**Product:** a guarded six-station dial machine that drills and taps a flange and puts the finished part out

**Who and why**
- Our plant's automation team builds it for the flange line, two a year. Hand drilling and tapping there is slow, and threads get missed.
- One operator loads parts. The machine does the rest.

**The part**
- Aluminium, up to 0.2 kg: flange 72 × 4 mm, hub 30 × 10 above, tongue 25 × 3.5 below, bore 16.
- Two M6 through threads, 60 mm apart along the tongue, within 0.2 mm of their places about the bore.

**Targets**
- At most 5 s from start to finished cycle, loading aside.
- A part laid upside down or askew must not reach a tool.
- Without power or air, nothing drops.
- Loading height 700 to 900 mm.

**Site**
- Floor space 1,300 wide × 1,100 deep, doors shut. Air ducts hang at 2,400 mm; signal lamps must show above the guard.
- At most 600 kg. Two people roll it into place, then it stands firm.
- 200 V three-phase, connected load at most 1,750 W. Air at 5 bar, 6 at most.
- Machining hall with oil mist and chips, which must stay out of the controls.

**Safety**
- The tools can be seen from all sides.
- IEC 60204-1 for the electrics, ISO 13857 for openings, ISO 13855 for safety distances.

**Cost**
- €60,000 a machine for materials and bought units.

**Making**
- We have a general machine shop with welding, sheet metal and printing. Local firms supply castings, forgings, mouldings, extrusions, gears, springs, heat treatment and coatings.

The designer's answer:

## What the flange asks for

Two 5 mm drills, then two M6 taps, go through 7.5 mm of aluminium. Loading, drilling, tapping, blowing clean and unloading take five stations; the sixth stays idle.

An air feed with enough thrust for two drills gives up to 750 N. It acts 155 mm from the dial's axis, a moment of 116 N·m. That is the main structural load.

Time budget: index 1.0 s, rapid 0.5 s, cut 2.4 s, return 0.5 s. Together 4.4 s.

## Choices that shape the machine

| Question | Chosen | Alternative | Why it loses |
|---|---|---|---|
| Index | Globoidal cam, 270° move, 90° dwell | Air table with locking pin | Pin in and out, about 0.2 s each, makes 4.8 s; the pin wears among chips |
| Drill feed | Air piston and hydraulic feed check | Servo screw, about 100 W | Even with a 400 W drill motor, the machine would draw (1,360 + 100) / 0.8 = 1,825 W, past the limit |
| Tap feed | Lead screw of the tap's own pitch | Air feed with floating holders | Air pressure would push or pull on the fresh thread |
| Unloading | Two air slides and a gripper | Small robot arm | About €25,000 of the €60,000, for a move of 150 mm |
| Way out | Roller chute, 305 long | Conveyor, 500 long | Depth becomes about 1,140 mm |

## A plate that carries everything

A welded cabinet of 50 × 5 square tube carries one steel plate, 19.5 mm thick after grinding. Its threads are blind, to keep oil out of the cabinet. An M8 thread 13 deep, with its drill point, needs 16.7 mm, so a 16 mm plate would leak. A plate twice as thick adds 137 kg and breaks the 600 kg limit.

The plate's face is at 620 mm. With the indexer on it, the fixtures' faces come to 815 mm.

## Turning and holding the dial

The dial is 400 across and 11.5 thick. With fixtures and parts its inertia is about 0.30 kg·m². Cycloidal motion through 60° in 0.75 s peaks at 2π × 1.047 / 0.75² = 11.7 rad/s², which needs 3.5 N·m. The 90 W gear motor gives the cam 12 N·m, which is at least 27 N·m at the dial (12 / 0.444, at mid-index).

The cam's rib is ground to 0.01 of two opposed rollers. At the fixtures that is 0.01 × 155 / 28 = 0.055 mm. Eccentric bearing covers take up the play, so no locking pin is needed.

A crossed roller bearing carries the dial. Four ground blocks stand 0.05 under its rim and take part of the thrust, which would otherwise load the bearing with the whole 116 N·m.

## Two cutting units on columns

Each unit hangs 180 mm from a 70 mm column. At 750 N the column bends enough to move the drill about 0.04 mm sideways. A 50 mm column would give 0.15 mm, most of the tolerance. Split clamps let each head be centred over its fixture.

- **Drill feed:** π/4 × (58² − 40²) × 0.5 = 690 N at 5 bar. Two drills need about 300 N, to be tested; the feed check takes the rest. It acts after 36 mm, with the tips 1 mm above the flange.
- **Drill spindle:** 3,000 rpm. Two drills need about 0.5 N·m; the 400 W servo gives 1.27. A 750 W one would bring the machine to some 2,140 W, past the supply's limit.
- **Tap spindle:** 40:24 belt pulleys raise the 750 W servo's 2.35 N·m to 3.9, at up to 1,800 rpm. Two sharp taps need about 1.1 N·m, worn ones two to three times that.
- **Tap feed:** the M22 × 1 screw is left-handed, since the head's gears reverse the turn.

The motors hang beside the spindles. Each drives a sleeve through a belt, and the spindle slides in that sleeve on a feather key. A stripper 1 mm above the hub keeps the part in its nest as the tools withdraw.

## Catching a badly laid part

The nest is 25 wide and the hub 30, so an upside-down part stands 3.5 mm high. A laser beam 0.5 mm above the hub stops the index.

## Taking the part away

The traverse gives 157 N and moves about 1.6 kg, which needs some 5 N. The lift gives 100 N for about 6 N of weight. Without air, a spring grips with 15 N a jaw: 2 × 15 × 0.15 = 4.5 N of friction against 2 N of part. The unloader works while the dial turns and the tools move, and adds no time.

## Pieces, materials, processes

| Family | Material | Process | What it asks of the shape |
|---|---|---|---|
| Frame | S235 | Sawn tube, laser-cut pads, welded | Square cuts; threads after welding |
| Panels | DC01 | Laser | Flat, edges broken |
| Top plate | S235 | Laser, ground, drilled | Blind threads |
| Pedestals | S235 | Laser, sawn tube, welded | A vent for plating |
| Column feet, clamps, indexer housing | Cast iron | Sand casting | Draft, cores, machining stock |
| Dial, shafts, quills, fixtures | C45 | Turning, milling, grinding | Seats cut in one set-up |
| Unit bodies, heads, belt plates | Aluminium 6061-T6 | Milling, turning | Cutter radii in pockets |
| Lead nut | Phosphor bronze | Turning | Relief behind the thread |
| Belt covers | PA12 | Powder printing | 3 mm walls; no tools for four sets a year |
| Guard | 6063-T6 profile, PC sheet | Sawing, routing | Flat doors, glued ribs |
| Strippers | Phenolic laminate | Milling | A 15° ramp leads the hub in |

Bought: cam and followers, bearings, seals, motors, air slides, gripper, sensors, controlgear.

## Keeping oil from the wiring

All 200 V switchgear sits in one steel box, with the gasketed rear panel as its lid. Cables enter through sealing membranes and a gland, and no air line does. The lid has no vents: slots would let oil mist in, and filters would clog with it. Whether the box's walls cool the drives is to be tested at full load. The spindle motors' cables hang from the rear roof rail. Coiled tubes follow the unloader.

## Building and servicing

Weld the frame, fit the control box, then the plate. The indexer is built and preloaded on the bench. Dial, cutting units, unloader, guard and panels follow. Chip pans lie loose under the dial, and six doors open outward. The machine rolls on castors; on its feet, these hang 1.5 mm clear of the floor.

## Check against the brief

| Target | Verdict |
|---|---|
| 5 s | Met by the set times: 4.4 s |
| Threads within 0.2 mm | To be tested; indexer up to 0.055, column about 0.04. Missed threads: the depth switches show a full stroke, but not a broken drill or tap; a check for that isn't in the model yet, and must be added before release |
| 0.2 kg part | Met: 4.5 N of grip against 2 N, even without air |
| Badly laid part | Upside down: met, 3.5 mm against 0.5. Askew: to be tested; under about 0.65 mm passes unseen, so the tilt that the threads can bear has to be worked out, and the beam lowered in its slot to suit |
| Nothing drops | To be tested. A 96 N spring holds the drill's 65 N; the lead screw locks itself; shut-in air, an end lock and the gripper's spring hold the unloader |
| Loading height | Met: 815 mm |
| Floor space | Met: about 1,175 × 970 mm, the mains lead's run to its plug aside |
| Height, lamps | Met: 2,167 mm; lamps start 289 mm above the roof |
| 600 kg, rolls, stands firm | Met by estimate: 520 kg, on castors for 800 kg |
| Supply | Power not shown: rated outputs add up to 400 + 750 + 90 + 120 = 1,360 W, which at about 80% efficiency draws some 1,700 W, only 3% under the limit. The makers' input figures must be added up before release, and the drives' power capped if they pass 1,750 W. Air: the feed is sized at 5 bar |
| Oil and chips kept out | Oil mist: the control box is shut, without vents; its seals and the drives' cooling are to be tested. Chips: to be tested |
| Tools visible | Not shown: clear doors on all four sides, but columns and strippers hide part of the tools; sight lines from each side have to be drawn |
| IEC 60204-1 | To be tested |
| ISO 13857 | Chute met: slot of 20, with 120 to moving parts. Loading window **missed** until it has the shutter described below: an arm passes its 260 × 353 mm, and the dial turns 40 mm behind the door |
| ISO 13855 | **Missed** |
| €60,000 | Not costed; air slides, air feed and printed covers serve it, but materials and bought units have yet to be priced, before any order |

ISO 13855 is missed at the loading window. For a 0.1 s stop, two-hand buttons need 1,600 × 0.1 + 250 = 410 mm; the way over the sill to the stripper is about 350. The light curtain covers 200 of the window's 353 mm and stands about 60 from the dial, where even one that detects 14 mm needs 2,000 × 0.1 = 200. Both buttons are therefore held through the whole cycle, which costs loading time, and a second person could still reach in. Before release the window needs a clear shutter, closed by hand and locked until dial, tools and unloader stand still; neither distance then counts. The window lies across both front doors, so it has to be worked out what carries the shutter, where its lock sits and how the doors still open.

To the buyer: the model that follows doesn't have the shutter or the check for broken tools yet, and must not be released without them.

design.py (build123d, millimetres) builds the pieces and their assembly, and ends with product, the parts list, where each made piece names the folder of its shop programs. Its other words: bodies: what moves as one, the first standing still; joins: how the copies of a body hold; joints: a tree, each at 0 in the pose drawn; stops: copies that meet at the end of a range; couples: gears, screws, belts and cables; followers: pushed along until they touch; springs: their two ends; cables: drawn only; order: each copy with the way it comes from, and how far; show: about six seconds of the product at work; pushed: stays until it is moved on; yearly: how many are made in a year; spec: the ratings, loads, sizes and flows of such a product; drives: what moves each axis; tools: tool points with their payload. Part 1 of 7:

FILE: design.py
"""Guarded six-station dial machine: cam indexer, drilling unit, tapping unit and air-driven unloader."""

import math
from collections import defaultdict
from contextlib import contextmanager

from build123d import *


UP, DOWN, LEFT, RIGHT, FRONT, BACK = (0, 0, 1), (0, 0, -1), (-1, 0, 0), (1, 0, 0), (0, -1, 0), (0, 1, 0)
STAND, HANG, CUT = (Align.CENTER, Align.CENTER, Align.MIN), (Align.CENTER, Align.CENTER, Align.MAX), Mode.SUBTRACT
BOTH = (-1, 1)
CORNERS = [(-1, -1), (1, -1), (1, 1), (-1, 1)]
PITCH = {3: 0.5, 4: 0.7, 5: 0.8, 6: 1, 8: 1.25, 10: 1.5, 12: 1.75}  # ISO metric coarse
CLEAR = {3: 3.4, 4: 4.5, 5: 5.5, 6: 6.6, 8: 9, 10: 11}  # ISO 273 medium
HEAD = {3: 5.5, 4: 7, 5: 8.5, 6: 10, 8: 13, 10: 16}  # ISO 4762
SOCKET = {2: 1.5, 3: 2.5, 4: 3, 5: 4, 6: 5, 8: 6}  # hexagon keys of cap screws; the other screws take the next smaller
BUTTON_HEAD = {4: (7.6, 2.2), 5: (9.5, 2.75), 8: (14, 4.4)}  # ISO 7380
NUT = {4: (7, 3.2), 5: (8, 4.7), 6: (10, 5.2), 12: (18, 10.8)}  # ISO 4032
SPOT = {4: 7.5, 5: 9.5, 6: 11, 8: 14, 10: 22}  # counterbores and spot faces
KEY_DEPTH = {5: (3, 2.3), 6: (3.5, 2.8), 8: (4, 3.3)}  # DIN 6885: in the shaft, in the hub
LEAD_IN = 0.5
O_RING = {2: (2.6, 1.6), 3: (3.6, 2.4)}  # ISO 3601: a cord's groove, wide and deep
RUNNING = 0.04  # comes off a shaft that slides
SEAT_RELIEF = 0.3  # a spigot joint bears only on the face that its screws pass through; the other stands so far off
SNUG, TIGHT = 0.01, 0.02  # interference: k5 on a shaft under a bearing; N7 in a bearing's seat, and P9 in a key's
CHROME = 0.02  # hard chrome, a side: what is plated is drawn and ground so much under its fit
DIMPLE = 6  # takes the cone point of an M8 set screw
DRAFT, BLEND, SMALL_BLEND = 1.5, 5, 2.5

# Cabinet
WIDTH, DEPTH, TOP = 1050, 850, 620
PLATE_T = 19.5  # ground from 20
TUBE, TUBE_WALL, TUBE_R, LEG = 50, 5, 8, 490
PAD, MID_PAD, PAD_T, MID_PAD_X = 100, 90, 12, 172
CORNER_SCREW, MID_SCREW_X = 80, 140  # hold the top plate
FRAME_TOP = TOP - PLATE_T - PAD_T
FRAME_LOW = FRAME_TOP - LEG
FRAME_MID = FRAME_LOW + LEG / 2
FOOT_PLATE, FOOT_PLATE_T, FOOT_IN, CASTOR_IN = 155, 12, 57, 120
CASTOR_H, CASTOR_WHEEL, CASTOR_TRAIL, CASTOR_HOLES, CASTOR_T, FOOT_STUD = 85, 65, 25, 46, 3, 125
PANEL_T, PANEL_ROW, UPPER_SCREW_X, LOWER_SCREW_X = 2, LEG / 2 - TUBE / 2, 250, 170
FLOOR_SCREW_Y = (-300, 0, 300)
NOTCH_W, NOTCH_Z, NOTCH_LAP = 464, 464, 12
GAUGE_X, GAUGE_Z, GAUGE_D, GAUGE_HOLE = -304, 338, 42, 30.5
INLET_Y, INLET_Z = 320, 250  # mains and air come in on the right, so that the rear panel comes off freely
MAIN_SWITCH_Z, MAIN_SWITCH_HOLE, MAIN_SWITCH_BOX, MAIN_SWITCH_SCREW, MAIN_SWITCH_SHAFT, MAIN_SWITCH_HUB = 400, 22.3, 60, 22, 6, 14
AIR_Y, AIR_Z, AIR_L, AIR_AXIS, AIR_SCREW = 100, 400, 90, 28, 36  # the service unit hangs outside, where it is set and drained
AIR_WAY_X, AIR_LEAD_Y, AIR_HOLE = -95, 45, 14
SHELF_W, SHELF_D, SHELF_T, SHELF_Z, SHELF_Y = 440, 110, 12, 510, -490
SHELF_BACK_W, SHELF_BACK_T, SHELF_BACK_Z, SHELF_SCREWS = 460, 6, 496, (-120, 0, 120)
SHELF_LEAD_X, SHELF_LEAD_Z, SHELF_WAY = 82.5, 524, 22
START_X, START_BOX, STOP_BOX, STOP_SEAM, STOP_H, BOX_SCREWS, BOX_ENTRY_Z = 175, (88, 76, 62), 68, 36, 66, 40, 22
BIN_X, BIN_Z, BIN_W, BIN_H, BIN_D, BIN_WALL, BIN_FACE, BIN_ROWS = -404, 419, 135, 320, 103, 10, 5, (-112, 0, 112)
BIN_EYE_Y, BIN_EYE_Z, BIN_LEAD, GROMMET_HOLE = 35, 60, (-462, 248), 7
BAFFLE_T, BAFFLE_W, BAFFLE_PATH = 1.5, 100, [(-36, 0), (24, 0), (60, 50)]
CONTROL_Y, CONTROL_W, CONTROL_T, CONTROL_D, CONTROL_END_T = 250, 934, 4, 175, 3  # a closed box for the controlgear alone (IEC 60204-1)
GASKET_W, GASKET_T, GASKET_LAP = 8, 6, 1.5  # the rear panel is its lid, and squeezes the gasket to 4
CONTROL_SHIM = 2  # washers fill the play between the control plate and the welded rails
CONTROL_H = LEG - 2 * TUBE - 2 * CONTROL_SHIM
CONTROL_SCREW = 54
CONTROL_PATH = [(-CONTROL_H / 2, CONTROL_D), (-CONTROL_H / 2, 0), (CONTROL_H / 2, 0), (CONTROL_H / 2, CONTROL_D)]
DEVICES = {  # width, height, depth, then x and z of each on the control plate
    "Breaker": (75, 130, 70, [(350, 430)]),
    "Contactor": (45, 80, 90, [(260, 430), (195, 430)]),
    "Drill amplifier": (68, 128, 130, [(100, 430)]),
    "Servo amplifier": (68, 128, 130, [(10, 430)]),
    "Inverter": (68, 128, 110, [(-80, 430)]),
    "Power supply": (50, 120, 110, [(200, 250)]),
    "Safety controller": (45, 100, 110, [(125, 250)]),
    "Controller": (150, 90, 85, [(0, 250)]),
    "Terminal rail": (180, 46, 45, [(-190, 250)]),
}
EARTH_AT, EARTH_Y, PLATE_EARTH_X, PANEL_EARTH_AT, TOOTHED_T = (-320, 250), 170, -260, (180, 310), 0.6
DEVICE_EAR, EAR_T, VALVE_ROWS, VALVE_H, VALVE_RIM = 6, 4, (-30, -14, 14, 30), 48, 10
FEED_VALVES_AT, FEED_ROWS = (-239, 720), (-14, 14)  # on the back of the drill's pedestal
FIELD_WAY_Z, MOTOR_WAY_Z, SERVO_WAY_X, TERMINAL_Y = 190, 330, -380, CONTROL_Y + 18
CONTROL_WAYS = [(-190, FIELD_WAY_Z, 210), (SERVO_WAY_X, MOTOR_WAY_Z, 80), (-80, MOTOR_WAY_Z, 50)]  # x, z and length of the sealed cable entries
CABLE_WAY = 36

# Guard: profiles of the 25 series, slot 6
CELL, SLOT, SLOT_LIP, SLOT_ROOM, SLOT_SHOULDER, SLOT_FLOOR, SLOT_DEPTH = 25, 6, 2, 12, 4.2, 5, 7.5
POST, SLOT_NUT_T = 2 * CELL, 4.2
GUARD_X, GUARD_Y, GUARD_TOP, ROOF_T = 515, 415, 1766, 4
POST_X, POST_Y = GUARD_X - POST / 2, GUARD_Y - POST / 2
ROOF_SCREWS = (-430, 0, 430)
GUSSET, GUSSET_W, GUSSET_T, GUSSET_HOLE = 28, 20, 4, 17
DOOR_T, DOOR_H, DOOR_GAP = 5, 1090, 2
DOOR_Z = (TOP + GUARD_TOP - CELL) / 2
RIB_W, RIB_L, FINGER_HOLE, FINGER_HOLE_IN = 30, 1000, 25, 40  # a clear rib in each door, and a hole in those at the sides and the rear
DOOR_STOP_T, DOOR_STOP_FOOT, DOOR_STOP_TIP, DOOR_STOP_H, DOOR_STOP_GAP, DOOR_STOP_HOLE = 12, 65, 14, 192, 0.5, 15  # clear, behind the front doors' meeting edges
HINGE_ROWS, HINGE_H, HINGE_LEAF, HINGE_T, HINGE_PIN_Z, HINGE_HOLE, HINGE_SWING, FRONT_SWING = (-500, 0, 500), 45, 21, 4, 4.5, 13.5, 183, 166
HINGE_X, HINGE_Y = GUARD_X - CELL * 1.5 - HINGE_HOLE, GUARD_Y - CELL * 1.5 - HINGE_HOLE
WINDOW_X, WINDOW_LOW, WINDOW_TOP = 130, 820, 1173
CHUTE_GAP, PANEL_WINDOW = (215, 335, 679, 785), (166, 412, 1320, 1470)
CATCH_X, TOP_CATCH_X, SIDE_CATCH, CATCH_HOLES, CATCH_H, CATCH_D = 185, 40, 600, 34, 32, 13
STRIKE_L, STRIKE_H, STRIKE_T, STRIKE_Z, STRIKE_HOLES, STRIKE_FACE = 40, 16, 6, 25, 28, DOOR_T - CELL / 2
CURTAIN_Z, CURTAIN_L, CURTAIN_T, CURTAIN_HOLES = 977, 200, 13, 170
TIE_MOUNT, TIE_MOUNT_T, TIE_MOUNT_Z = 12, 4, (715, 930)
TOWER_Z, TOWER_HOLES, TOWER_OUT, TOWER_POLE = 1735, 30, 33, 290
TOWER_D, TOWER_TIER, TOWER_LIGHTS = 40, 34, ("Green", "Amber", "Red")
DUCT_X, DUCT_W, DUCT_D, DUCT_L, DUCT_PITCH, DUCT_SCREWS, DUCT_EXIT = 480, 40, 60, 1070, 18, (80, 500, 990), 1255
DUCT_LOW = GUSSET + 2
CLIP_X, CLIP_Y, CLIP_DROP, CLIP_BORE = (-300, -90), 348, 10, 18  # the motor cables hang from the rear rail
CASE_X, CASE_Y, CASE_Z, CASE_W, CASE_H, CASE_D = 284, -408, 1392, 268, 175, 80
CAP_T, CAP_LUG, CAP_RIM, SHELL_T, CASE_WAY = 15, 12, 2, 1.5, 30
SHELL_PATH = [(-CASE_H / 2 + CAP_RIM, CASE_D - 2 * CAP_RIM), (-CASE_H / 2 + CAP_RIM, 0), (CASE_H / 2 - CAP_RIM, 0), (CASE_H / 2 - CAP_RIM, CASE_D - 2 * CAP_RIM)]
SCREEN_X, SCREEN_W, SCREEN_H, SCREEN_T, GLASS_W, GLASS_H, SCREEN_CUT, SCREEN_HOLES = -22, 168, 122, 6, 120, 94, (150, 104), (159, 80)
KNOB_X, KNOB_COLUMN, KNOB_ROW, STOP_Y, KNOB_HOLE = 93, 25, 19, 52, 16.2
SCREEN_LAMP = (-72, 20)
CASE_ARM_W, CASE_ARM_H, CASE_ARM_POST, CASE_ARM_CASE = 25, 145, 50, 110
CASE_ARM_L = GUARD_X - POST - CASE_X - CASE_W / 2
OILER_Y, OILER_Z, OILER_AT, OILER_ARM_W, OILER_ARM_T, OILER_PATH, OILER_SCREWS = -355, 1270, (55, 10), 80, 3, [(80, 0), (0, 0), (0, -50)], (-22, -40)
OILER_D, OILER_BASE, OILER_GLASS = 80, 30, 86

# Indexer, about the dial's axis
DIAL_Y, DIAL_D, DIAL_Z = -170, 400, 805
DIAL_T = 11.5  # ground from 12
STATION_R, STATIONS = 155, [30 + 60 * k for k in range(6)]
HUB_SPIGOT, HUB_CIRCLE, HUB_D, HUB_T, HUB_DOWEL = 50, 90, 110, 21, 30
HOME_R, HOME_ANGLE, HOME_PIN_D, DOWEL_D, CHIP_HOLE = 195, 240, 4, 10, 9
FIXTURE_D, FIXTURE_T, FIXTURE_SPIGOT, FIXTURE_PIN, FIXTURE_TOP, FIXTURE_SCREW = 76, 10, 20, 16, 19, 27
NEST_W, NEST_DEPTH, NEST_LEAD, PIN_TAPER, PIN_SLOPE = 25, 4, 1, 5, 15
PART_T, PART_HUB, PART_TONGUE = 4, 10, 3.5  # the part that is drilled: its flange, the hub above and the tongue below
PART_TOP = DIAL_Z + FIXTURE_T + PART_T + PART_HUB
BOX_W, BOX_FRONT, BOX_BACK, BOX_H = 140, -113, 65, 120
SUMP_T = 7.5  # ground from 8
BOX_Z = TOP + SUMP_T
ROOM_W, ROOM_FRONT, ROOM_BACK, ROOM_H, ROOM_R = 112, -107, 53, 104, 26
BOX_BOLT_X, BOX_BOLT_Y, SUMP_SCREW_X, SUMP_SCREW_Y = 58, (-101, 53), 63, (-60, 10)
BOX_PANEL_X, BOX_PANEL_Z, BOX_PANEL_DEPTH = (44, 64), (42, 88), 2
PLUGS = {"Drain plug": (10, 644), "Sight glass": (20, 670), "Filler plug": (10, 726)}  # thread, height
CAM_CENTRES, CAM_Z, CAM_D, CAM_W, CAM_BORE, INDEX_ANGLE = 60, 680, 84, 54, 25, 270
CAM_FIT, CAM_RELIEF = 0.01, 0.3  # the rib is ground so close to its rollers all the way round, and the track relieved behind them
CAM_CROSS = (-5, 15)  # the turret angles from the middle between which a roller leaves the flank that it bore on
CAM_NOTCH_X, CAM_NOTCH_Y = 18, 32  # on the dwell side, where nothing bears, both ends are cut back to let the rollers in
ECCENTRIC, COVER_SWING, COVER_SLOT = 0.5, 15, 6  # turning both covers moves the cam 0.13 either way, and preloads its rib
ROLLER_STUD, ROLLER_STUD_L = 8, 8
ROLLER_D, ROLLER_IN, ROLLER_OUT, TURRET_D, TURRET_FLATS, TURRET_H, TURRET_BORE = 14, 23, 33, 47, 44, 24, 16
RACE_D, RACE_MID, RACE_BORE, RACE_H, RACE_OUTER_CIRCLE, RACE_INNER_CIRCLE, RACE_SEAT = 120, 85, 55, 15, 105, 65, 3
RACE_Z = BOX_Z + BOX_H - RACE_SEAT
OUTPUT_SEAL, INPUT_SEAL = (40, 62, 7), (20, 35, 7)  # ISO 6194
INPUT_D, INPUT_LEFT, INPUT_RIGHT, INPUT_THREAD = 20, -104, 114, CAM_W / 2 + 15
TAPER_D, TAPER_T, TAPER_CUP, TAPER_CONE, TAPER_BACK = 47, 15.25, 12, 14, 64  # ISO 355 30204
ABUTMENT_D, ABUTMENT_T = 28, 2  # DIN 988, behind each cone
INPUT_SHOULDER = TAPER_BACK - TAPER_T - ABUTMENT_T
COVER_D, COVER_T, COVER_SPIGOT, COVER_CIRCLE, COVER_RING, COVER_WAY, SHIM_T = 80, 8, 58, 69, -4, 28, 0.5
FLAG_X, FLAG_T, FLAG_HUB, FLAG_R = -98, 10, 40, 30
INDEX_PULLEY_X, INDEX_TEETH, INDEX_BELT, GEARHEAD_SHAFT, GEARHEAD_KEY = 84, 40, 600, 15, 24
BELT_PITCH, BELT_W, BELT_LAND, PULLEY_HUB, PULLEY_FLANGE, PULLEY_L = 5, 15, 0.57, 8, 1.5, 28  # HTD 5M
HANGER_X, HANGER_T, HANGER_W, HANGER_PATH, HANGER_SCREW, GEARHEAD_HOLES = 80, 6, 110, [(0, -175), (0, 0), (-70, 0)], (-50, 24), 73.5
BELT_GUARD_END, BELT_GUARD_W, BELT_GUARD_H, BELT_GUARD_WALL, BELT_GUARD_EAR = 121, 92, 106, 3, 5
BELT_WAY_X, BELT_WAY_W, BELT_WAY_L, CURB_H, CURB_SPIGOT, CURB_WALL = 102, 26, 84, 15, 6, 2
PAN_L, PAN_W, PAN_H, PAN_WALL, PANS = 100, 72, 25, 2, [(-144, -245, 90), (0, -8, 0)]  # under the drills and the taps; the drills' comes out between pedestal and seat switch stand
BLOCK_X, BLOCK_W, BLOCK_D, BLOCK_H, BLOCK_HOLES = 52, 38, 22, 25, 24
RING_D, RING_BORE, RING_T, RING_Z, RING_R, RING_POST, POST_BORE, RING_POSTS = 380, 330, 12, 757, 178, 28, 12, [55 + 60 * k for k in range(6)]
ANVIL_L, ANVIL_W, ANVIL_GAP, ANVIL_HOLES, ANVILS = 40, 20, 0.05, 22, (90, 210, 270, 330)  # ring and blocks lie outside the circle of the chip holes
STAND_FOOT, STAND_FOOT_H, STAND_W, STAND_T, STAND_HOLES, STAND_CROWN = 50, 14, 26, 15, 38, 13
HOME_EYE, PART_EYE, HOME_STAND_R, PART_STAND_R, PART_ANGLE = 780, 818, 222, 226, 313
SEAT_EYE, SEAT_STAND, SEAT_SLOT = PART_TOP + 0.5, (-146, -335), (12.4, 8.4)  # a beam of 0.3 over the part at the loading station, set on a sample
NEST_PIPE_D, NEST_PIPE = 4, [(0, 0, 12), (0, 0, 26), (-54, 29, 26), (-42, 49, 9)]  # blows along the nest that has just been emptied
BLOW_AT, BLOW_D, BLOW_H, SWITCH_L = (210, -50), 20, 285, 45
BLOW_HOSE = [(0, 0, 0), (-30, 22, 0), (-95, 0, 6), (-145, -45, 20), (-190, -25, 36), (-182, 14, 52), (-140, 0, 56), (-113, -50, 44)]

# Stands of the two units, about the spindle's axis, with the column toward -x
UNITS = {"drill": (210, 0, 1214, 23), "tap": (90, -90, 1232, 44)}  # station, turn of the stand, top of the clamp, turn of the unit
THROAT, COLUMN_D, COLUMN_L = 180, 70, 525
PEDESTAL_X, PEDESTAL_L, PEDESTAL_W, PEDESTAL_H, PEDESTAL_WALL, PEDESTAL_R, PEDESTAL_T = -199, 200, 150, 200, 6, 12, 15
SOLE_L, SOLE_W, SOLE_BOLT_X, SOLE_BOLT_Y = 216, 220, (-80, 0, 80), 94
SPARE_HOLE_X, SPARE_HOLE_Z = (-283, -172), 756
FOOT_BACK, FOOT_FRONT, FOOT_W, FOOT_T, FOOT_H, FOOT_BOLT_X, FOOT_BOLT_Y, FOOT_SEAT, FOOT_SLIT, FOOT_RIB = -119, 30, 124, 22, 92, (-104, -32), 48, 19, 48, (-95, 62)
SLEEVE_D, UNIT_SLEEVE_D, CLAMP_H, ARM_D, ARM_SEAM, SPIGOT_D, SPIGOT_L, ARM_CORE = 86, 82, 96, 80, 136, 56, 68, 48
SLIT, SLIT_END, LUG_D, LUG_W, LUG_OUT, LUG_Z = 5, 10, 24, 44, 4, 28
ARM_SLIT_X, ARM_SLIT_Z, ARM_LUG, JACK_X, JACK_BOSS = 88, -20, (110, -42), 56, 18
COLLAR_T, COLLAR_DROP = 25, 12
STRIP_ARM_X, STRIP_ARM_W, STRIP_ARM_T, STRIP_PATH = -132, 50, 6, [(42, 0), (0, 0), (0, -123)]
STRIP_SLOT_Y, STRIP_SLOT_Z, STRIP_SCREWS, STRIP_SCREW_Y = 16, -87, (24, 35), -12
STRIPPER, STRIPPER_T, STRIPPER_HOLE, STRIPPER_GAP = (-130, 50, -65, 48), 24, 28, 1
RAMP_H, RAMP_ANGLE = 4, 15  # under the edge at which the parts come in
RAMP_L = RAMP_H / math.tan(math.radians(RAMP_ANGLE))
STRIPPER_Z = PART_TOP + STRIPPER_GAP
STRIP_ARM_Z = STRIPPER_Z + STRIPPER_T + STRIP_ARM_T
SHOE, SHOE_BOLT_X, SHOE_BOLT_Y = (-130, -100, -36, 42), -112, (-22, 28)
SHOE_T = STRIPPER_Z - TOP - PEDESTAL_H
MAGNET_AT = (-218, 753)
JET_WINDOW, JET_Y, JET_Z, JET_L, JET_AIM = (-18, 18, -44, -16), -29, 834, 15, 820.5  # the jets hang in the stripper, and aim just above the part's flange
JET_BEND = [(0, -80, 877), (0, -50, 870), (0, -33, 857), (0, JET_Y, JET_Z + 12), (0, JET_Y, JET_Z + 4)]
OIL_HOSE = [(0, 16, 23), (-8, 40, 24), (-45, 70, 26), (-78, 100, 26), (-60, 134, 26), (-10, 138, 24), (60, 122, 20), (130, 134, -4)]

# Spindle unit: z = 0 on top of its clamp, the motor toward +y
STROKE = 50
OVERRUN = {"drill": 0, "tap": 1}  # free travel beyond each end of the stroke: air may run onto a stop, a lead screw may not
BARREL_D, BARREL_LOW, FLANGE_D, FLANGE_T, FLANGE_CIRCLE, CYLINDER_TOP = 66, -165, 88, 10, 77, 18
BARREL_TOP = CYLINDER_TOP - SEAT_RELIEF
CYLINDER_BORE, RELIEF_D, RELIEF_LOW, PORT_Z, PISTON_LOW, PISTON_TOP, PISTON_RING, BARREL_RING = 58, 52, -112, -104, -4, 15, 6, 13.5
QUILL_D, QUILL_LOW, QUILL_TOP, QUILL_BORE, QUILL_SEAL, WIPER = 40, -197, 120, 22, (40, 48, 6), (40, 48, 4)
QUILL_ROD = QUILL_D - RUNNING - 2 * CHROME
QUILL_STOP, SEAL_SINK, PORT_SPOT, BUSH_D, BARREL_BUSH, BODY_BUSH = 53, 1, 1, 44, 40, 20
SPRING_RING, SPRING_D, SPRING_WIRE, SPRING_COILS, SPRING_FREE = (42, 2.5), 48, 3.2, 8, 170  # 96 N at the top, against 65 N of quill and head
SPRING_L = PISTON_LOW - RELIEF_LOW - SPRING_RING[1]
BODY_W, BODY_FRONT, BODY_BACK, BODY_TOP, BODY_R = 92, -38, 78, 194, 6
CHAMBER_W, CHAMBER_LOW, CHAMBER_TOP, CHAMBER_R = 66, 45, 152, 8.5
SWITCH_DEPTH = (BODY_W - CHAMBER_W) / 2 - 0.5
BODY_PORT, BODY_PORT_Z, BODY_SCREW_X, BODY_SCREW_Y, SWITCH_Y = 19.5, 34, 36, (-27, 60), 12
PANE_W, PANE_LOW, PANE_TOP, PANE_T, PANE_SCREWS = 72, 18, 161, 3, [(-24, 33), (24, 33)]
BODY_PLUG_Y, BODY_PLUG_Z, BODY_CAP_Y, BODY_CAP_Z = -20, 18, 48, 56
DEPTH_AT, DEPTH_GAP, DEPTH_L = (-22, 61), {"drill": 1, "tap": 1.5}, 60  # the depth switch looks up at the dog, and is screwed in or out to set it
DOG_T, DOG_TOP, DOG_W, DOG_FRONT, DOG_BACK = 14, 114, 64, -31, 70
GUIDE_ROD_AT, GUIDE_ROD_D, GUIDE_ROD_L, GUIDE_BUSH = (-20, 42), 10, 180, 12
CHECK_Y, CHECK_D, CHECK_L, CHECK_ROD, CHECK_STROKE, RAPID = 58, 20, 90, 6, 15, 36  # the drill's dog meets its feed check after the rapid travel
LEAD_D, LEAD_PITCH, LEAD_HUB, LEAD_LOW, LEAD_TOP, LEAD_PIN_D, LEAD_PIN_Z = 22, PITCH[6], 20, 132, 193, 4, 126  # the tap's lead screw
LEAD_NUT_D, LEAD_NUT_THREAD, LEAD_NUT_RELIEF, LEAD_FLANGE, LEAD_FLANGE_T, LEAD_CIRCLE = 32, 14, 24, 56, 6, 45
SPINDLE_D, SPINDLE_LOW, SPINDLE_TOP, FEATHER_Z, FEATHER_L, FEATHER_WAY, COLLAR_H = 15, -231.5, 296, 245, 90, 5.1, 10
BALL_D, BALL_W, BALL_INNER, BALL_SHOULDER, BALL_FLOAT = 32, 9, 20.4, 18, 1  # bearing 6002 C3
DRIVE_BEARING, SLEEVE_TOP, PULLEY_Z, SLEEVE_KEY = (25, 52, 20.6), 250, 220, 236  # bearing 3205
BELT_PLATE_T, BELT_PLATE_BACK, MOTOR_SINK = 24, 200, 12
MOTOR_FLANGE, MOTOR_FLANGE_T, MOTOR_PILOT, MOTOR_CIRCLE, MOTOR_SHAFT, MOTOR_SHAFT_L = 80, 8, 70, 90, 19, 40  # servo motor, frame 80
TAKE_UP = 1.5  # the motor shifts so far either way, to tighten its belt
TEETH, SPINDLE_BELT, MOTOR_KEY = {"drill": (32, 32), "tap": (40, 24)}, 450, 26  # on the spindle and on the motor
MOTOR_L, MOTOR_BOX = 190, 58
DRILL_MOTOR_L, DRILL_SHAFT, DRILL_SHAFT_L = 150, 14, 30  # the drill's smaller motor has the same flange
MOTORS = {"drill": ("Drill motor", DRILL_SHAFT, 5, 18, 1.27, 3.8), "tap": ("Spindle motor", MOTOR_SHAFT, 6, MOTOR_KEY, 2.35, 7)}  # piece, shaft, key and its middle, rated and peak torque
HOOD_W, HOOD_REAR_W, HOOD_FRONT, HOOD_STEP, HOOD_BACK, HOOD_R, HOOD_FACET, HOOD_WALL = 110, 102, -48, 92, 228, 12, 10, 3
CHIN_LOW, CHIN_TOP, HOOD_SEAM, HOOD_REAR_TOP, HOOD_TOP, HOOD_BEVEL, HOOD_PLUG = 162, 212, 241, 326, 339, 14, (140, 223)
CHIN_LINE, HOOD_LINE, LINE_W, LINE_DEPTH, HOOD_WELL = 173, 290, 1.2, 0.8, 15
HOOD_SCREW_X, SKIRT_SCREW_Y, STANDOFF_Y, STANDOFF_L = 38, (88, 194), 22, 100
HEAD_D, NECK_TOP, HEAD_TOP, HEAD_SEAM, HEAD_LOW, HEAD_CIRCLE, GREASE_ANGLE = 116, -169, -199, -209, -278, 96, -30
WAIST_W, WAIST_DEPTH, HEAD_BEVEL = 8, 4, 3
TOOL_X, GEAR_MODULE, GEAR_TEETH, GEAR_W, GEAR_HUB, GEAR_ROOM, GEAR_FLOOR, BACKLASH = 30, 1.5, 20, 12, 3, 38, -235, 0.12
NOSE_D, NOSE_LOW, SHANK_D, SHANK_L, TOOL_TIP = 20, -338, 6, 24, 856
TAP_SQUARE, TAP_SQUARE_L = 4.9, 8  # DIN 371 M6

# Unloader
PICK_ANGLE, TRAVERSE, LIFT, JAW = 330, 150, 30, 4
PICK_X, PICK_Y = STATION_R * math.cos(math.radians(PICK_ANGLE)), DIAL_Y + STATION_R * math.sin(math.radians(PICK_ANGLE))
DROP_X = PICK_X + TRAVERSE
MAST_X, MAST_Y, MAST_H = 320, -125, 530
TRACK_X, TRACK_Z, TRACK_L, TRACK_H, TRACK_T, TRACK_HOLES, TRACK_MAST = 232, 990, 346, 84, 10, (316, 60), (75, 50)
TABLE_L, TABLE_Z, TABLE_HOLES, SADDLE_W, SADDLE_H, SADDLE_T = 110, 42, (76, 56), 140, 96, 8
LIFT_W, LIFT_D, LIFT_BODY, LIFT_LOW, LIFT_FOOT, LIFT_TOP, LIFT_SCREWS, LIFT_DOG = 56, 28, 20, 909, 922, 1053, (955, 990, 1025), 20
LIFT_LOCK_Y, LIFT_LOCK_L = 51, 10
LIFT_HOLES = (28, 22)  # across and along: spare threads in the lift's table
WRIST_W, WRIST_T, WRIST_FRONT, WRIST_BACK, WRIST_SCREW, GRIPPER_SCREW = 40, 8, -18, 35, (13, 26), 8
GRIPPER_D, GRIPPER_H, JAW_H, JAW_T, JAW_OPEN, FINGER_T, FINGER_W, FINGER_L, FINGER_HOLES, HUB_GRIP = 28, 29, 10, 6, 17, 6, 14, 21, 7, 30
VALVES_Z, REGULATOR_Z, REGULATOR_DIAL = 1125, 1110, (-10, 48)
CHUTE_Y, CHUTE_Z, CHUTE_SLOPE, CHUTE_L, CHUTE_W, CHUTE_H, CHUTE_T = -210, 752, 13, 305, 90, 55, 1.5
CHUTE_PATH = [(-CHUTE_W / 2, CHUTE_H), (-CHUTE_W / 2, 0), (CHUTE_W / 2, 0), (CHUTE_W / 2, CHUTE_H)]
GUIDE_W, GUIDE_H, GUIDE_Z, GUIDE_SCREWS, CHUTE_END_T, CHUTE_END_SCREWS = 14, 34, 40, (-40, -120, -255), 12, (18, 44)
LEDGE_W, LEDGE_H, RUNWAY_H, RUNWAY_ROLLER, RUNWAY_PITCH, RUNWAY_SCREWS = 8, 13, 8, 7, 8, (-5, -288)
RUNWAY_Z = GUIDE_Z + GUIDE_H / 2 - LEDGE_H + RUNWAY_H
GATE_Y, GATE_W, GATE_H, GATE_FOOT, GATE_SLOT = -400, 140, 180, 55, 20  # ISO 13857: a slot of 20 asks for 120 to what moves
SILL_Y, SILL_L, SILL_SCREW, SILL_TOP = -210, 40, (-222, 12), RUNWAY_Z - PART_TONGUE - 1
SILL_STEP, SILL_SHOULDER, SILL_CHAMFER = GUIDE_W + 0.5, GUIDE_Z - GUIDE_H / 2 - 0.5, 2  # it clears the guides and the trough's bends
PROP_Y, PROP_W, PROP_T, PROP_PATH, PROP_SCREW = -298, 110, 5, [(-40, 0), (0, 0), (0, 185)], (-25, 35)
PLATE_WAYS = {"duct": (425, -300), "mast": (340, -50), "indexer": (-70, -60), "left": (-393, 296), "stands": (-272, -66)}


# ---------------------------------------------------------------- places and features

def facing(way, *points, along=None):
    """Places at the points, with z along way; y is upright on a wall."""
    across = along or (RIGHT if abs(way[2]) > 0.99 else Vector(UP).cross(Vector(way)))
    return [Plane(point, x_dir=across, z_dir=way).location for point in points]


def wall(way, point, along=None):
    return facing(way, point, along=along)[0]


def polar(radius, angle):
    return radius * math.cos(math.radians(angle)), radius * math.sin(math.radians(angle))


def circle_of(diameter, count, z, first=0, way=UP):
    return facing(way, *[(*polar(diameter / 2, first + 360 * k / count), z) for k in range(count)])


def grid_of(length, width, z, way=UP):
    return facing(way, *[(a * length / 2, b * width / 2, z) for a, b in CORNERS])


def within(frames, places):
    """Places given in a frame, or in each of several."""
    return [frame * place for frame in (frames if isinstance(frames, list) else [frames]) for place in places]


def seen_from(frame, places):
    return within(frame.inverse(), places)


def raised(places, by):
    return [place * Pos(0, 0, by) for place in places]


def opposite(places, depth):
    """The same holes where they come out, depth further in."""
    return [place * Pos(0, 0, -depth) * Rot(180, 0, 0) for place in places]


def toward(frame, way=UP):
    return tuple(round(v, 6) + 0 for v in (frame * Pos(way)).position - frame.position)


def point(frame, *xyz):
    return tuple((frame * Pos(xyz or (0, 0, 0))).position)


def block(x0, x1, y0, y1, z0, z1, mode=Mode.ADD):
    with Locations(((x0 + x1) / 2, (y0 + y1) / 2, (z0 + z1) / 2)):
        Box(abs(x1 - x0), abs(y1 - y0), abs(z1 - z0), mode=mode)


def disc(diameter, z0, z1, mode=Mode.ADD):
    with Locations((0, 0, (z0 + z1) / 2)):
        Cylinder(diameter / 2, abs(z1 - z0), mode=mode)


def bore(diameter, floor, mouth):
    """A seat with its lead-in."""
    disc(diameter, floor, mouth, CUT)
    up = 1 if mouth > floor else -1
    with Locations((0, 0, mouth - up * LEAD_IN / 2)):
        Cone(*(diameter / 2, diameter / 2 + LEAD_IN)[::up], LEAD_IN, mode=CUT)


def rounded(x0, x1, y0, y1, radius, z=0, plane=Plane.XY):
    with BuildSketch(plane.offset(z)) as sketch:
        with Locations(((x0 + x1) / 2, (y0 + y1) / 2)):
            RectangleRounded(abs(x1 - x0), abs(y1 - y0), radius)
    return sketch.sketch


def outline(corners, plane=Plane.XZ):
    with BuildSketch(plane) as sketch:
        Polygon(*corners, align=None)
    return sketch.sketch


def hexagon(flats, z=0):
    with BuildSketch(Plane.XY.offset(z)) as sketch:
        RegularPolygon(flats / 2, 6, major_radius=False)
    return sketch.sketch


def half_section(outside, inside=(), lead=LEAD_IN):
    """A turned piece from its steps (diameter, from, to) in rising z, with a lead-in on every outer corner."""
    def side(steps, sign):
        corners = []
        for k, (d, z0, z1) in enumerate(steps):
            for z, inward, other in ((z0, 1, k - 1), (z1, -1, k + 1)):
                proud = not 0 <= other < len(steps) or sign * (d - steps[other][0]) > 2 * lead
                broken = [(d / 2 - sign * lead, z), (d / 2, z + inward * lead)][::inward]
                corners += broken if proud and d and lead else [(d / 2, z)]
        return corners
    return outline(side(outside, 1) + side(inside or [(0, outside[0][1], outside[-1][2])], -1)[::-1])


def bend_radius(thickness):
    return thickness * (1 if thickness < 3 else 1.5)


def bent_section(path, thickness):
    """Sheet to the left of its outer line."""
    runs = [(Vector(b) - Vector(a)).normalized() for a, b in zip(path, path[1:])]
    lefts = [Vector(-run.Y, run.X) for run in runs]
    inner = [Vector(p) + (a + b) * (thickness / (1 + a.dot(b))) for p, a, b in zip(path, [lefts[0], *lefts], [*lefts, lefts[-1]])]
    with BuildSketch(Plane.XZ) as sketch:
        with BuildLine():
            FilletPolyline(*path, radius=bend_radius(thickness) + thickness)
            FilletPolyline(*inner, radius=bend_radius(thickness))
            Line(path[0], inner[0])
            Line(path[-1], inner[-1])
        make_face()
    return sketch.sketch


def drilled(diameter, depth, places, blind=False):
    with Locations(*places):
        disc(diameter, -depth, 0, CUT)
        if blind:
            with Locations((0, 0, -depth)):
                Cone(0, diameter / 2, diameter / 2 * math.tan(math.radians(20)), align=HANG, mode=CUT)


def cleared(size, depth, places):
    drilled(CLEAR[size], depth, places)


def tapped(size, depth, places):
    """A blind thread, with its tap drill two pitches deeper."""
    drilled(size, depth, places)
    drilled(round(size - PITCH[size] + 0.01, 1), depth + 2 * PITCH[size], places, blind=True)


def counterbored(size, depth, seat, places):
    cleared(size, depth, places)
    drilled(SPOT[size], seat, places)


def countersunk(size, depth, places):
    """For ISO 10642 heads."""
    cleared(size, depth, places)
    with Locations(*places):
        Cone(size / 2, 1.125 * size, 0.625 * size, align=HANG, mode=CUT)


def dimpled(places):
    """A pilot hole with the jig drill's point, countersunk."""
    drilled(2.5, 4, places)
    with Locations(*places):
        Cone(0, DIMPLE / 2, DIMPLE / 2, align=HANG, mode=CUT)
        with Locations((0, 0, -4)):
            Cone(0, 1.25, 0.75, align=HANG, mode=CUT)


def ring_groove(diameter, cord, z):
    width, depth = O_RING[cord]
    return outline([(diameter / 2 - (a < 0) * depth, z + b * width / 2) for a, b in CORNERS])


def keyseat(shaft, width, length, z):
    """The sketch of a shaft's key seat on its floor, toward +x."""
    with BuildSketch(Plane.YZ.offset(shaft / 2 - KEY_DEPTH[width][0])) as sketch:
        with Locations((0, z)):
            SlotOverall(length, width - TIGHT, rotation=90)
    return sketch.sketch


def keyway(bore, width, z0, z1):
    block(0, bore / 2 + KEY_DEPTH[width][1], -width / 2, width / 2, z0, z1, CUT)


def key_place(shaft, width, z):
    return wall(RIGHT, (shaft / 2 - KEY_DEPTH[width][0], 0, z), along=UP)


def pitch_radius(teeth):
    return teeth * BELT_PITCH / math.tau


def pulley_hub(teeth):
    return min(teeth + 8, 40)


def box_entry(length):
    return wall(RIGHT, (length / 2, 0, BOX_ENTRY_Z))


def belt_centres(teeth1, teeth2, length):
    r1, r2, centres = pitch_radius(teeth1), pitch_radius(teeth2), length / 3
    for _ in range(20):
        a = math.asin((r1 - r2) / centres)
        centres = (length - r1 * (math.pi + 2 * a) - r2 * (math.pi - 2 * a)) / (2 * math.cos(a))
    return centres


MOTOR_Y = round(belt_centres(*TEETH["drill"], SPINDLE_BELT))
INDEX_DROP = belt_centres(INDEX_TEETH, INDEX_TEETH, INDEX_BELT)

# Frames of the groups, and the holes that two pieces share
FRAME_CORNERS = [Pos(a * WIDTH / 2, b * DEPTH / 2, 0) * Rot(0, 0, 90 * k) for k, (a, b) in enumerate(CORNERS)]
CASTOR_SCREWS = within(Pos(CASTOR_IN, CASTOR_IN, 0), grid_of(CASTOR_HOLES, CASTOR_HOLES, 0, DOWN))
CORNER_PAD_SCREW = facing(UP, (CORNER_SCREW, CORNER_SCREW, PAD_T))
MID_PADS = [Pos(a * MID_PAD_X, b * (DEPTH - TUBE) / 2, FRAME_TOP) * Rot(0, 0, 0 if a > 0 else 180) for a, b in CORNERS]
MID_PAD_SCREW = facing(UP, (MID_SCREW_X - MID_PAD_X, 0, PAD_T))
PLATE_SCREWS = raised(within([Pos(0, 0, FRAME_TOP) * c for c in FRAME_CORNERS], CORNER_PAD_SCREW) + within(MID_PADS, MID_PAD_SCREW), PLATE_T)
FRONT_WALL, REAR_WALL = wall(FRONT, (0, -DEPTH / 2, FRAME_MID)), wall(BACK, (0, DEPTH / 2, FRAME_MID))
SIDE_WALLS = [wall(LEFT, (-WIDTH / 2, 0, FRAME_MID)), wall(RIGHT, (WIDTH / 2, 0, FRAME_MID))]
PANEL_ROWS = (-PANEL_ROW, 0, PANEL_ROW)
LONG_PANEL_SCREWS = facing(UP, *[(a * x, y, PANEL_T) for a in BOTH for x, y in [(UPPER_SCREW_X, PANEL_ROW), (LOWER_SCREW_X, -PANEL_ROW), *[((WIDTH - TUBE) / 2, row) for row in PANEL_ROWS]]])
SIDE_PANEL_SCREWS = facing(UP, *[(a * (DEPTH - TUBE) / 2, row, PANEL_T) for a in BOTH for row in PANEL_ROWS], *[(0, a * PANEL_ROW, PANEL_T) for a in BOTH])
FLOOR = Pos(0, 0, FRAME_LOW - PANEL_T)
FLOOR_SCREWS = facing(DOWN, *[(a * MID_PAD_X, y, 0) for a in BOTH for y in FLOOR_SCREW_Y])
SHELF_BACK = wall(FRONT, (0, -DEPTH / 2, SHELF_Z - SHELF_T / 2))
SHELF_BACK_SCREWS = facing(UP, *[(a * LOWER_SCREW_X, FRAME_MID + PANEL_ROW - SHELF_Z + SHELF_T / 2, SHELF_BACK_T) for a in BOTH])
SHELF_EDGE_SCREWS = facing(DOWN, *[(x, 0, 0) for x in SHELF_SCREWS])
SHELF = Pos(0, -DEPTH / 2 - SHELF_BACK_T, SHELF_Z)
BUTTON_BOXES = [Pos(x, SHELF_Y, SHELF_Z) for x in (-START_X, 0, START_X)]
START_BOXES = [BUTTON_BOXES[0], BUTTON_BOXES[2] * Rot(0, 0, 180)]
SHELF_GLANDS = [*within(START_BOXES, [box_entry(START_BOX[0])]), BUTTON_BOXES[1] * box_entry(STOP_BOX)]
BUTTON_BOX_SCREWS = facing(DOWN, *[(a * BOX_SCREWS / 2, 0, 0) for a in BOTH])
BIN = wall(FRONT, (BIN_X, -DEPTH / 2 - PANEL_T, BIN_Z))
BIN_EYE = BIN * wall(LEFT, (-BIN_W / 2, BIN_EYE_Y, BIN_EYE_Z))
GROMMET = wall(FRONT, (BIN_LEAD[0], -DEPTH / 2 - PANEL_T, BIN_LEAD[1]))
GAUGE = wall(FRONT, (GAUGE_X, -DEPTH / 2 - PANEL_T, GAUGE_Z))
MAINS_INLET, MAIN_HANDLE = facing(RIGHT, *[(WIDTH / 2 + PANEL_T, INLET_Y, z) for z in (INLET_Z, MAIN_SWITCH_Z)])
CONTROL_INLET, MAIN_SWITCH = facing(RIGHT, (CONTROL_W / 2 + CONTROL_END_T, INLET_Y, INLET_Z), (CONTROL_W / 2, INLET_Y, MAIN_SWITCH_Z))
MAIN_SWITCH_SCREWS = facing(UP, *[(0, a * MAIN_SWITCH_SCREW, 0) for a in BOTH])
AIR_UNIT = wall(RIGHT, (WIDTH / 2 + PANEL_T, AIR_Y, AIR_Z))
AIR_PORT, AIR_SCREWS = wall(RIGHT, (AIR_L / 2, 0, AIR_AXIS), along=DOWN), facing(UP, *[(0, a * AIR_SCREW, 0) for a in BOTH])
AIR_WAYS = within(AIR_UNIT, facing(UP, *[(AIR_WAY_X, y, 0) for y in (0, AIR_LEAD_Y)]))
SHELF_LEAD = wall(FRONT, (SHELF_LEAD_X, -DEPTH / 2 - SHELF_BACK_T, SHELF_LEAD_Z))
BIN_BACK_SCREWS = facing(UP, *[(0, y, BIN_FACE) for y in BIN_ROWS])
BIN_FRONT_SCREWS = facing(UP, *[(a * (BIN_W - BIN_WALL) / 2, y, BIN_FACE) for a in BOTH for y in BIN_ROWS])
CONTROL = wall(BACK, (0, CONTROL_Y - CONTROL_T, FRAME_MID), along=UP)
CONTROL_ENDS = [wall((a, 0, 0), (a * CONTROL_W / 2, CONTROL_Y - CONTROL_T, FRAME_MID), along=BACK) for a in BOTH]
CONTROL_SCREWS = [wall((-a, 0, 0), (a * (CONTROL_H / 2 - CONTROL_T), b * MID_PAD_X, CONTROL_SCREW)) for a, b in CORNERS]
DEVICE_PLACES = {name: facing(BACK, *[(x, CONTROL_Y, z) for x, z in spots]) for name, (_, _, _, spots) in DEVICES.items()}
DEVICE_SCREWS = {name: facing(UP, *[(0, a * (size[1] / 2 + DEVICE_EAR), 0) for a in BOTH]) for name, size in DEVICES.items()}
EARTH_STUD = wall(BACK, (EARTH_AT[0], CONTROL_Y, EARTH_AT[1]))
FRAME_EARTH, PLATE_EARTH = wall(UP, (-MID_PAD_X, EARTH_Y, FRAME_LOW + TUBE), along=BACK), wall(DOWN, (PLATE_EARTH_X, EARTH_Y, TOP - PLATE_T), along=BACK)
PANEL_EARTH = wall(LEFT, (WIDTH / 2, *PANEL_EARTH_AT), along=BACK)
VALVE_SCREWS = facing(UP, *[(a * CELL / 2, 0, 0) for a in BOTH])

INNER_X, INNER_Y, OUTER_Y = POST_X - CELL / 2, POST_Y - CELL / 2, POST_Y + CELL / 2
FOOT_GUSSETS = [wall(UP, (a * (GUARD_X - POST), b * INNER_Y, TOP), along=(-a, 0, 0)) for a, b in CORNERS]
FOOT_GUSSETS += [wall(UP, (a * INNER_X, b * (GUARD_Y - POST), TOP), along=(0, -b, 0)) for a, b in CORNERS]
CLIPS = facing(DOWN, *[(x, INNER_Y, GUARD_TOP - CELL) for x in CLIP_X])
LONG_GUSSETS = [wall(DOWN, (a * (GUARD_X - POST), b * INNER_Y, GUARD_TOP - CELL), along=(-a, 0, 0)) for a, b in CORNERS]
SHORT_GUSSETS = [wall(DOWN, (a * INNER_X, b * (GUARD_Y - POST), GUARD_TOP - CELL), along=(0, -b, 0)) for a, b in CORNERS]
MAST_GUSSETS = [wall(UP, (MAST_X + a * POST, MAST_Y, TOP), along=(a, 0, 0)) * Pos(0, -a * CELL / 2, 0) for a in BOTH] + [wall(UP, (MAST_X + a * 1.5 * CELL, MAST_Y + CELL, TOP), along=BACK) for a in BOTH]
GUSSET_SOLE, GUSSET_BACK = facing(UP, (GUSSET_HOLE, 0, 0)), facing(RIGHT, (0, 0, GUSSET_HOLE), along=UP)
ROOF_HOLES = facing(UP, *[(x, b * OUTER_Y, ROOF_T) for x in ROOF_SCREWS for b in BOTH])
DOORS = {  # the hinge line, x toward the free edge, z outward; the piece; where its lower and its upper catch stand
    "left front door": (wall(FRONT, (-HINGE_X, -GUARD_Y, DOOR_Z), along=RIGHT), "Left door", HINGE_X - CATCH_X, HINGE_X - TOP_CATCH_X),
    "right front door": (wall(FRONT, (HINGE_X, -GUARD_Y, DOOR_Z), along=LEFT), "Right door", HINGE_X - CATCH_X, HINGE_X - TOP_CATCH_X),
    "left side door": (wall(LEFT, (-GUARD_X, HINGE_Y, DOOR_Z), along=FRONT), "Side door", SIDE_CATCH, SIDE_CATCH),
    "right side door": (wall(RIGHT, (GUARD_X, HINGE_Y, DOOR_Z), along=FRONT), "Side door", SIDE_CATCH, SIDE_CATCH),
    "left rear door": (wall(BACK, (-HINGE_X, GUARD_Y, DOOR_Z), along=RIGHT), "Rear door", HINGE_X - TOP_CATCH_X, HINGE_X - TOP_CATCH_X),
    "right rear door": (wall(BACK, (HINGE_X, GUARD_Y, DOOR_Z), along=LEFT), "Rear door", HINGE_X - TOP_CATCH_X, HINGE_X - TOP_CATCH_X),
}
FRONT_DOORS = ("left front door", "right front door")
DOOR_STOP = wall(RIGHT, (0, DOOR_T + DOOR_STOP_GAP - GUARD_Y, TOP))
DOOR_STOP_GUSSETS = [wall(UP, point(DOOR_STOP, DOOR_STOP_HOLE, 0, a * DOOR_STOP_T / 2), along=(a, 0, 0)) for a in BOTH]
HINGES = [Pos(0, y, 0) for y in HINGE_ROWS]
HINGE_PIN = wall(BACK, (0, 0, HINGE_PIN_Z))
DOUBLE_NUT_HOLES = facing(UP, *[(a * HINGE_HOLE, 0, 0) for a in BOTH])
POST_LEAF_SCREWS, DOOR_LEAF_SCREWS = [facing(UP, *[(a * HINGE_HOLE, b * HINGE_HOLE, HINGE_T) for b in BOTH]) for a in BOTH]
CATCH_SCREWS = facing(UP, *[(a * CATCH_HOLES / 2, 0, 0) for a in BOTH])
CATCHES = {name: wall(UP, (*point(door, x, 0, -CELL / 2)[:2], TOP), along=Vector(UP).cross(Vector(toward(door)))) for name, (door, _, x, _) in DOORS.items()}
TOP_CATCHES = {name: wall(DOWN, (*point(door, x, 0, -CELL / 2)[:2], GUARD_TOP - CELL), along=Vector(DOWN).cross(Vector(toward(door)))) for name, (door, _, _, x) in DOORS.items()}
STRIKE_SCREWS = facing(FRONT, *[(a * STRIKE_HOLES / 2, STRIKE_FACE, STRIKE_Z) for a in BOTH])
CURTAINS = [wall((a, 0, 0), (a * GUARD_X, -OUTER_Y, CURTAIN_Z), along=(0, 0, a)) for a in BOTH]
CURTAIN_SCREWS = facing(UP, *[(a * CURTAIN_HOLES / 2, 0, 0) for a in BOTH])
TIE_MOUNTS = {a: facing(FRONT, *[(a * POST_X, -GUARD_Y, z) for z in TIE_MOUNT_Z]) for a in BOTH}
TOWER = Pos(-GUARD_X, -OUTER_Y, TOWER_Z)
TOWER_SCREWS = facing(LEFT, *[(0, 0, a * TOWER_HOLES / 2) for a in BOTH], along=UP)
DUCT = Pos(DUCT_X, -GUARD_Y + POST, TOP)
DUCT_HOLES = facing(BACK, *[(INNER_X - DUCT_X, 0, z) for z in DUCT_SCREWS], along=UP)
CASE = wall(FRONT, (CASE_X, CASE_Y, CASE_Z))
SHELL = CASE * wall(DOWN, (0, 0, -CAP_RIM), along=BACK)
CASE_CAPS = [CASE * wall((-a, 0, 0), (a * CASE_W / 2, 0, -CASE_D / 2), along=UP) for a in BOTH]
CAP_EDGE_SCREWS = [wall((0, a, 0), (0, a * (CASE_H / 2 - CAP_RIM - SHELL_T), CAP_T + CAP_LUG / 2)) for a in BOTH]
CAP_BACK_SCREWS = facing(LEFT, *[(-CASE_D / 2 + CAP_RIM + SHELL_T, a * (CASE_H / 2 - CAP_RIM - SHELL_T - CAP_LUG / 2), CAP_T + CAP_LUG / 2) for a in BOTH])
CASE_LEAD = SHELL * wall(LEFT, (SHELL_PATH[0][0], 0, CASE_D / 2))
CASE_BACK = CASE * Pos(0, 0, CAP_RIM - CASE_D)

SCREEN = CASE * Pos(SCREEN_X, 0, -CAP_RIM)
SCREEN_SCREWS = grid_of(*SCREEN_HOLES, 0, DOWN)
PANEL_STOP, KEY_SWITCH = [CASE * Pos(KNOB_X, y, -CAP_RIM) for y in (STOP_Y, KNOB_ROW)]
KNOBS = [CASE * Pos(KNOB_X + a * KNOB_COLUMN / 2, -row * KNOB_ROW, -CAP_RIM) for row in range(3) for a in BOTH]
CASE_ARM = wall(LEFT, (GUARD_X - POST, -INNER_Y, CASE_Z), along=UP)
CASE_ARM_POST_SCREWS, CASE_ARM_CASE_SCREWS = [facing(UP, *[(a * apart / 2, 0, CASE_ARM_L) for a in BOTH]) for apart in (CASE_ARM_POST, CASE_ARM_CASE)]
OILER_ARM = Pos(-GUARD_X + POST, OILER_Y, OILER_Z)
OILER = OILER_ARM * Pos(*OILER_AT, 0)
OILER_ARM_SCREWS = facing(RIGHT, *[(0, -INNER_Y - OILER_Y, z) for z in OILER_SCREWS], along=UP)

DIAL_AXIS = Pos(0, DIAL_Y, 0)
BOX = Pos(0, DIAL_Y, BOX_Z)
BOX_BOLTS = facing(DOWN, *[(a * BOX_BOLT_X, y, 0) for a in BOTH for y in BOX_BOLT_Y])
SUMP_SCREWS = facing(DOWN, *[(a * SUMP_SCREW_X, y, 0) for a in BOTH for y in SUMP_SCREW_Y])
PLUG_PLACES = {name: wall(FRONT, (0, BOX_FRONT, z - BOX_Z)) for name, (_, z) in PLUGS.items()}
INPUT = wall(RIGHT, (0, DIAL_Y - CAM_CENTRES, CAM_Z), along=FRONT)
COVERS = [wall((a, 0, 0), (a * BOX_W / 2, DIAL_Y - CAM_CENTRES, CAM_Z - ECCENTRIC)) for a in BOTH]
COVER_SCREWS = circle_of(COVER_CIRCLE, 4, 0, 45)
RACE_OUTER_SCREWS, RACE_INNER_SCREWS = circle_of(RACE_OUTER_CIRCLE, 8, 0, 22.5), circle_of(RACE_INNER_CIRCLE, 8, 0, 22.5)
HUB_SCREWS, HUB_DOWEL_PLACE = circle_of(HUB_CIRCLE, 6, 0), circle_of(HUB_CIRCLE, 1, 0, HUB_DOWEL)
ROLLERS = [wall((*polar(1, angle), 0), (*polar(TURRET_FLATS / 2, angle), 0)) for angle in range(0, 360, 60)]
HANGER = Pos(HANGER_X, DIAL_Y - CAM_CENTRES, TOP - PLATE_T)
HANGER_SCREWS = facing(DOWN, *[(HANGER_SCREW[0], a * HANGER_SCREW[1], 0) for a in BOTH], *[(HANGER_SCREW[0] / 2, a * HANGER_SCREW[1], 0) for a in BOTH])
INDEX_MOTOR = wall(RIGHT, (HANGER_X - HANGER_T, DIAL_Y - CAM_CENTRES, CAM_Z - INDEX_DROP), along=FRONT)
GEARHEAD_SCREWS = grid_of(GEARHEAD_HOLES, GEARHEAD_HOLES, 0)
BELT_GUARD = Pos(0, DIAL_Y - CAM_CENTRES, TOP)
BELT_WAY = BELT_GUARD * Pos(BELT_WAY_X, 0, 0)
BELT_GUARD_SCREWS = facing(UP, *[(BELT_GUARD_END + 8, a * 20, 0) for a in BOTH])
BLOCKS = [Pos(a * BLOCK_X, DIAL_Y + BOX_FRONT - BLOCK_D / 2, TOP) for a in BOTH]
BLOCK_SCREWS = facing(UP, *[(a * BLOCK_HOLES / 2, 0, 0) for a in BOTH])
RING_SCREWS = facing(UP, *[(*polar(RING_R, angle), 0) for angle in RING_POSTS])
ANVIL_PLACES = [Rot(0, 0, angle) * Pos(RING_R, 0, RING_T) * Rot(0, 0, 90) for angle in ANVILS]
ANVIL_SCREWS = facing(DOWN, *[(a * ANVIL_HOLES / 2, 0, 0) for a in BOTH])
FIXTURES = [Rot(0, 0, angle) * Pos(STATION_R, 0, 0) for angle in STATIONS]
FIXTURE_SCREWS, CHIP_HOLES = facing(UP, *[(a * FIXTURE_SCREW, 0, 0) for a in BOTH]), facing(UP, *[(0, a * TOOL_X, 0) for a in BOTH])
SENSOR_STANDS = {  # its foot, with the switch looking along -y, and the height of the switch
    "Dwell switch stand": (Pos(FLAG_X, DIAL_Y - CAM_CENTRES + FLAG_R + 20, TOP), CAM_Z),
    "Home switch stand": (DIAL_AXIS * Rot(0, 0, HOME_ANGLE - 90) * Pos(0, HOME_STAND_R, TOP), HOME_EYE),
    "Part switch stand": (DIAL_AXIS * Pos(*polar(PART_STAND_R, PART_ANGLE), TOP) * Rot(0, 0, 180), PART_EYE),
    "Seat switch stand": (Pos(*SEAT_STAND, TOP) * Rot(0, 0, 90), SEAT_EYE),
}
BLOW_NOZZLE = wall(FRONT, (*BLOW_AT, TOP + BLOW_H + 20))
NEST_NOZZLE = Pos(point(SENSOR_STANDS["Part switch stand"][0], 0, 0, PART_EYE + STAND_CROWN - TOP))
STAND_SCREWS = facing(UP, *[(a * STAND_HOLES / 2, 0, 0) for a in BOTH])

SPINDLES = {name: DIAL_AXIS * Pos(*polar(STATION_R, station), 0) for name, (station, *_) in UNITS.items()}
UNIT_FRAMES = {name: SPINDLES[name] * Pos(0, 0, top) * Rot(0, 0, turn) for name, (_, _, top, turn) in UNITS.items()}
STANDS = {name: SPINDLES[name] * Rot(0, 0, turn) for name, (_, turn, *_) in UNITS.items()}
HEAD_TURNS = {name: station + 90 - turn for name, (station, _, _, turn) in UNITS.items()}
TOOL_LINES = {name: station + 90 - turn for name, (station, turn, *_) in UNITS.items()}
OIL_NOZZLE = wall(FRONT, (MAGNET_AT[0], -PEDESTAL_W / 2, MAGNET_AT[1]))
FEED_VALVES = wall(BACK, (FEED_VALVES_AT[0], PEDESTAL_W / 2, FEED_VALVES_AT[1]))
SHOE_BOLTS = facing(UP, *[(SHOE_BOLT_X, y, 0) for y in SHOE_BOLT_Y])
SOLE_BOLTS = facing(UP, *[(x, b * SOLE_BOLT_Y, 0) for x in SOLE_BOLT_X for b in BOTH])
FOOT_BOLTS = facing(UP, *[(x, b * FOOT_BOLT_Y, 0) for x in FOOT_BOLT_X for b in BOTH])
FOOT_PINCH = facing(FRONT, (SLEEVE_D / 2 + LUG_OUT, -LUG_W / 2, FOOT_H - CLAMP_H / 2 + LUG_Z))
COLUMN_PINCH = facing(FRONT, (-SLEEVE_D / 2 - LUG_OUT, -LUG_W / 2, LUG_Z), (ARM_LUG[0], -LUG_W / 2, ARM_LUG[1]))
UNIT_PINCH = facing(FRONT, (UNIT_SLEEVE_D / 2 + LUG_OUT, -LUG_W / 2, LUG_Z))
STRIP_ARM = Pos(STRIP_ARM_X, -PEDESTAL_W / 2 - STRIP_ARM_T, STRIP_ARM_Z) * Rot(0, 0, 90)
STRIP_ARM_SCREWS = facing(LEFT, *[(0, a * STRIP_SLOT_Y, STRIP_SLOT_Z) for a in BOTH])
STRIPPER_SCREWS = facing(UP, *[(x, STRIP_SCREW_Y, 0) for x in STRIP_SCREWS])
FLANGE_SCREWS = circle_of(FLANGE_CIRCLE, 4, 0, 45, DOWN)
BODY_SCREWS = facing(UP, *[(a * BODY_SCREW_X, y, 0) for a in BOTH for y in BODY_SCREW_Y])
LOWER_PORT, UPPER_PORT = wall(BACK, (0, BARREL_D / 2 - PORT_SPOT, PORT_Z)), wall(LEFT, (-BODY_W / 2, BODY_PORT, BODY_PORT_Z))
SPEED_VALVES = [UPPER_PORT * Rot(0, 0, 90), LOWER_PORT * Rot(0, 0, 180)]
HOME_SWITCH, DEPTH_PORT = wall(RIGHT, (BODY_W / 2, SWITCH_Y, DOG_TOP - DOG_T / 2)), wall(DOWN, (*DEPTH_AT, FLANGE_T))
DEPTH_SWITCH = {name: wall(DOWN, (*DEPTH_AT, DOG_TOP + OVERRUN[name] - DOG_T - STROKE - gap)) for name, gap in DEPTH_GAP.items()}
PANES = [wall(FRONT, (0, BODY_FRONT, 0)), wall(BACK, (0, BODY_BACK, 0))]
PANE_HOLES = within(PANES, facing(UP, *[(x, z, 0) for x, z in PANE_SCREWS]))
BODY_PLUG, BODY_CAP = facing(LEFT, (-BODY_W / 2, BODY_PLUG_Y, BODY_PLUG_Z), (-BODY_W / 2, BODY_CAP_Y, BODY_CAP_Z))
DOG_SCREW = facing(FRONT, (0, -QUILL_ROD / 2, DOG_TOP - DOG_T / 2))
DOG_SHIFT = {name: Pos(0, 0, overrun) for name, overrun in OVERRUN.items()}  # keeps the dog clear of the chamber's corners at the lower stop
CHECK = wall(DOWN, (0, CHECK_Y, FLANGE_T))
LEAD_SCREWS = circle_of(LEAD_CIRCLE, 3, BODY_TOP, 90)
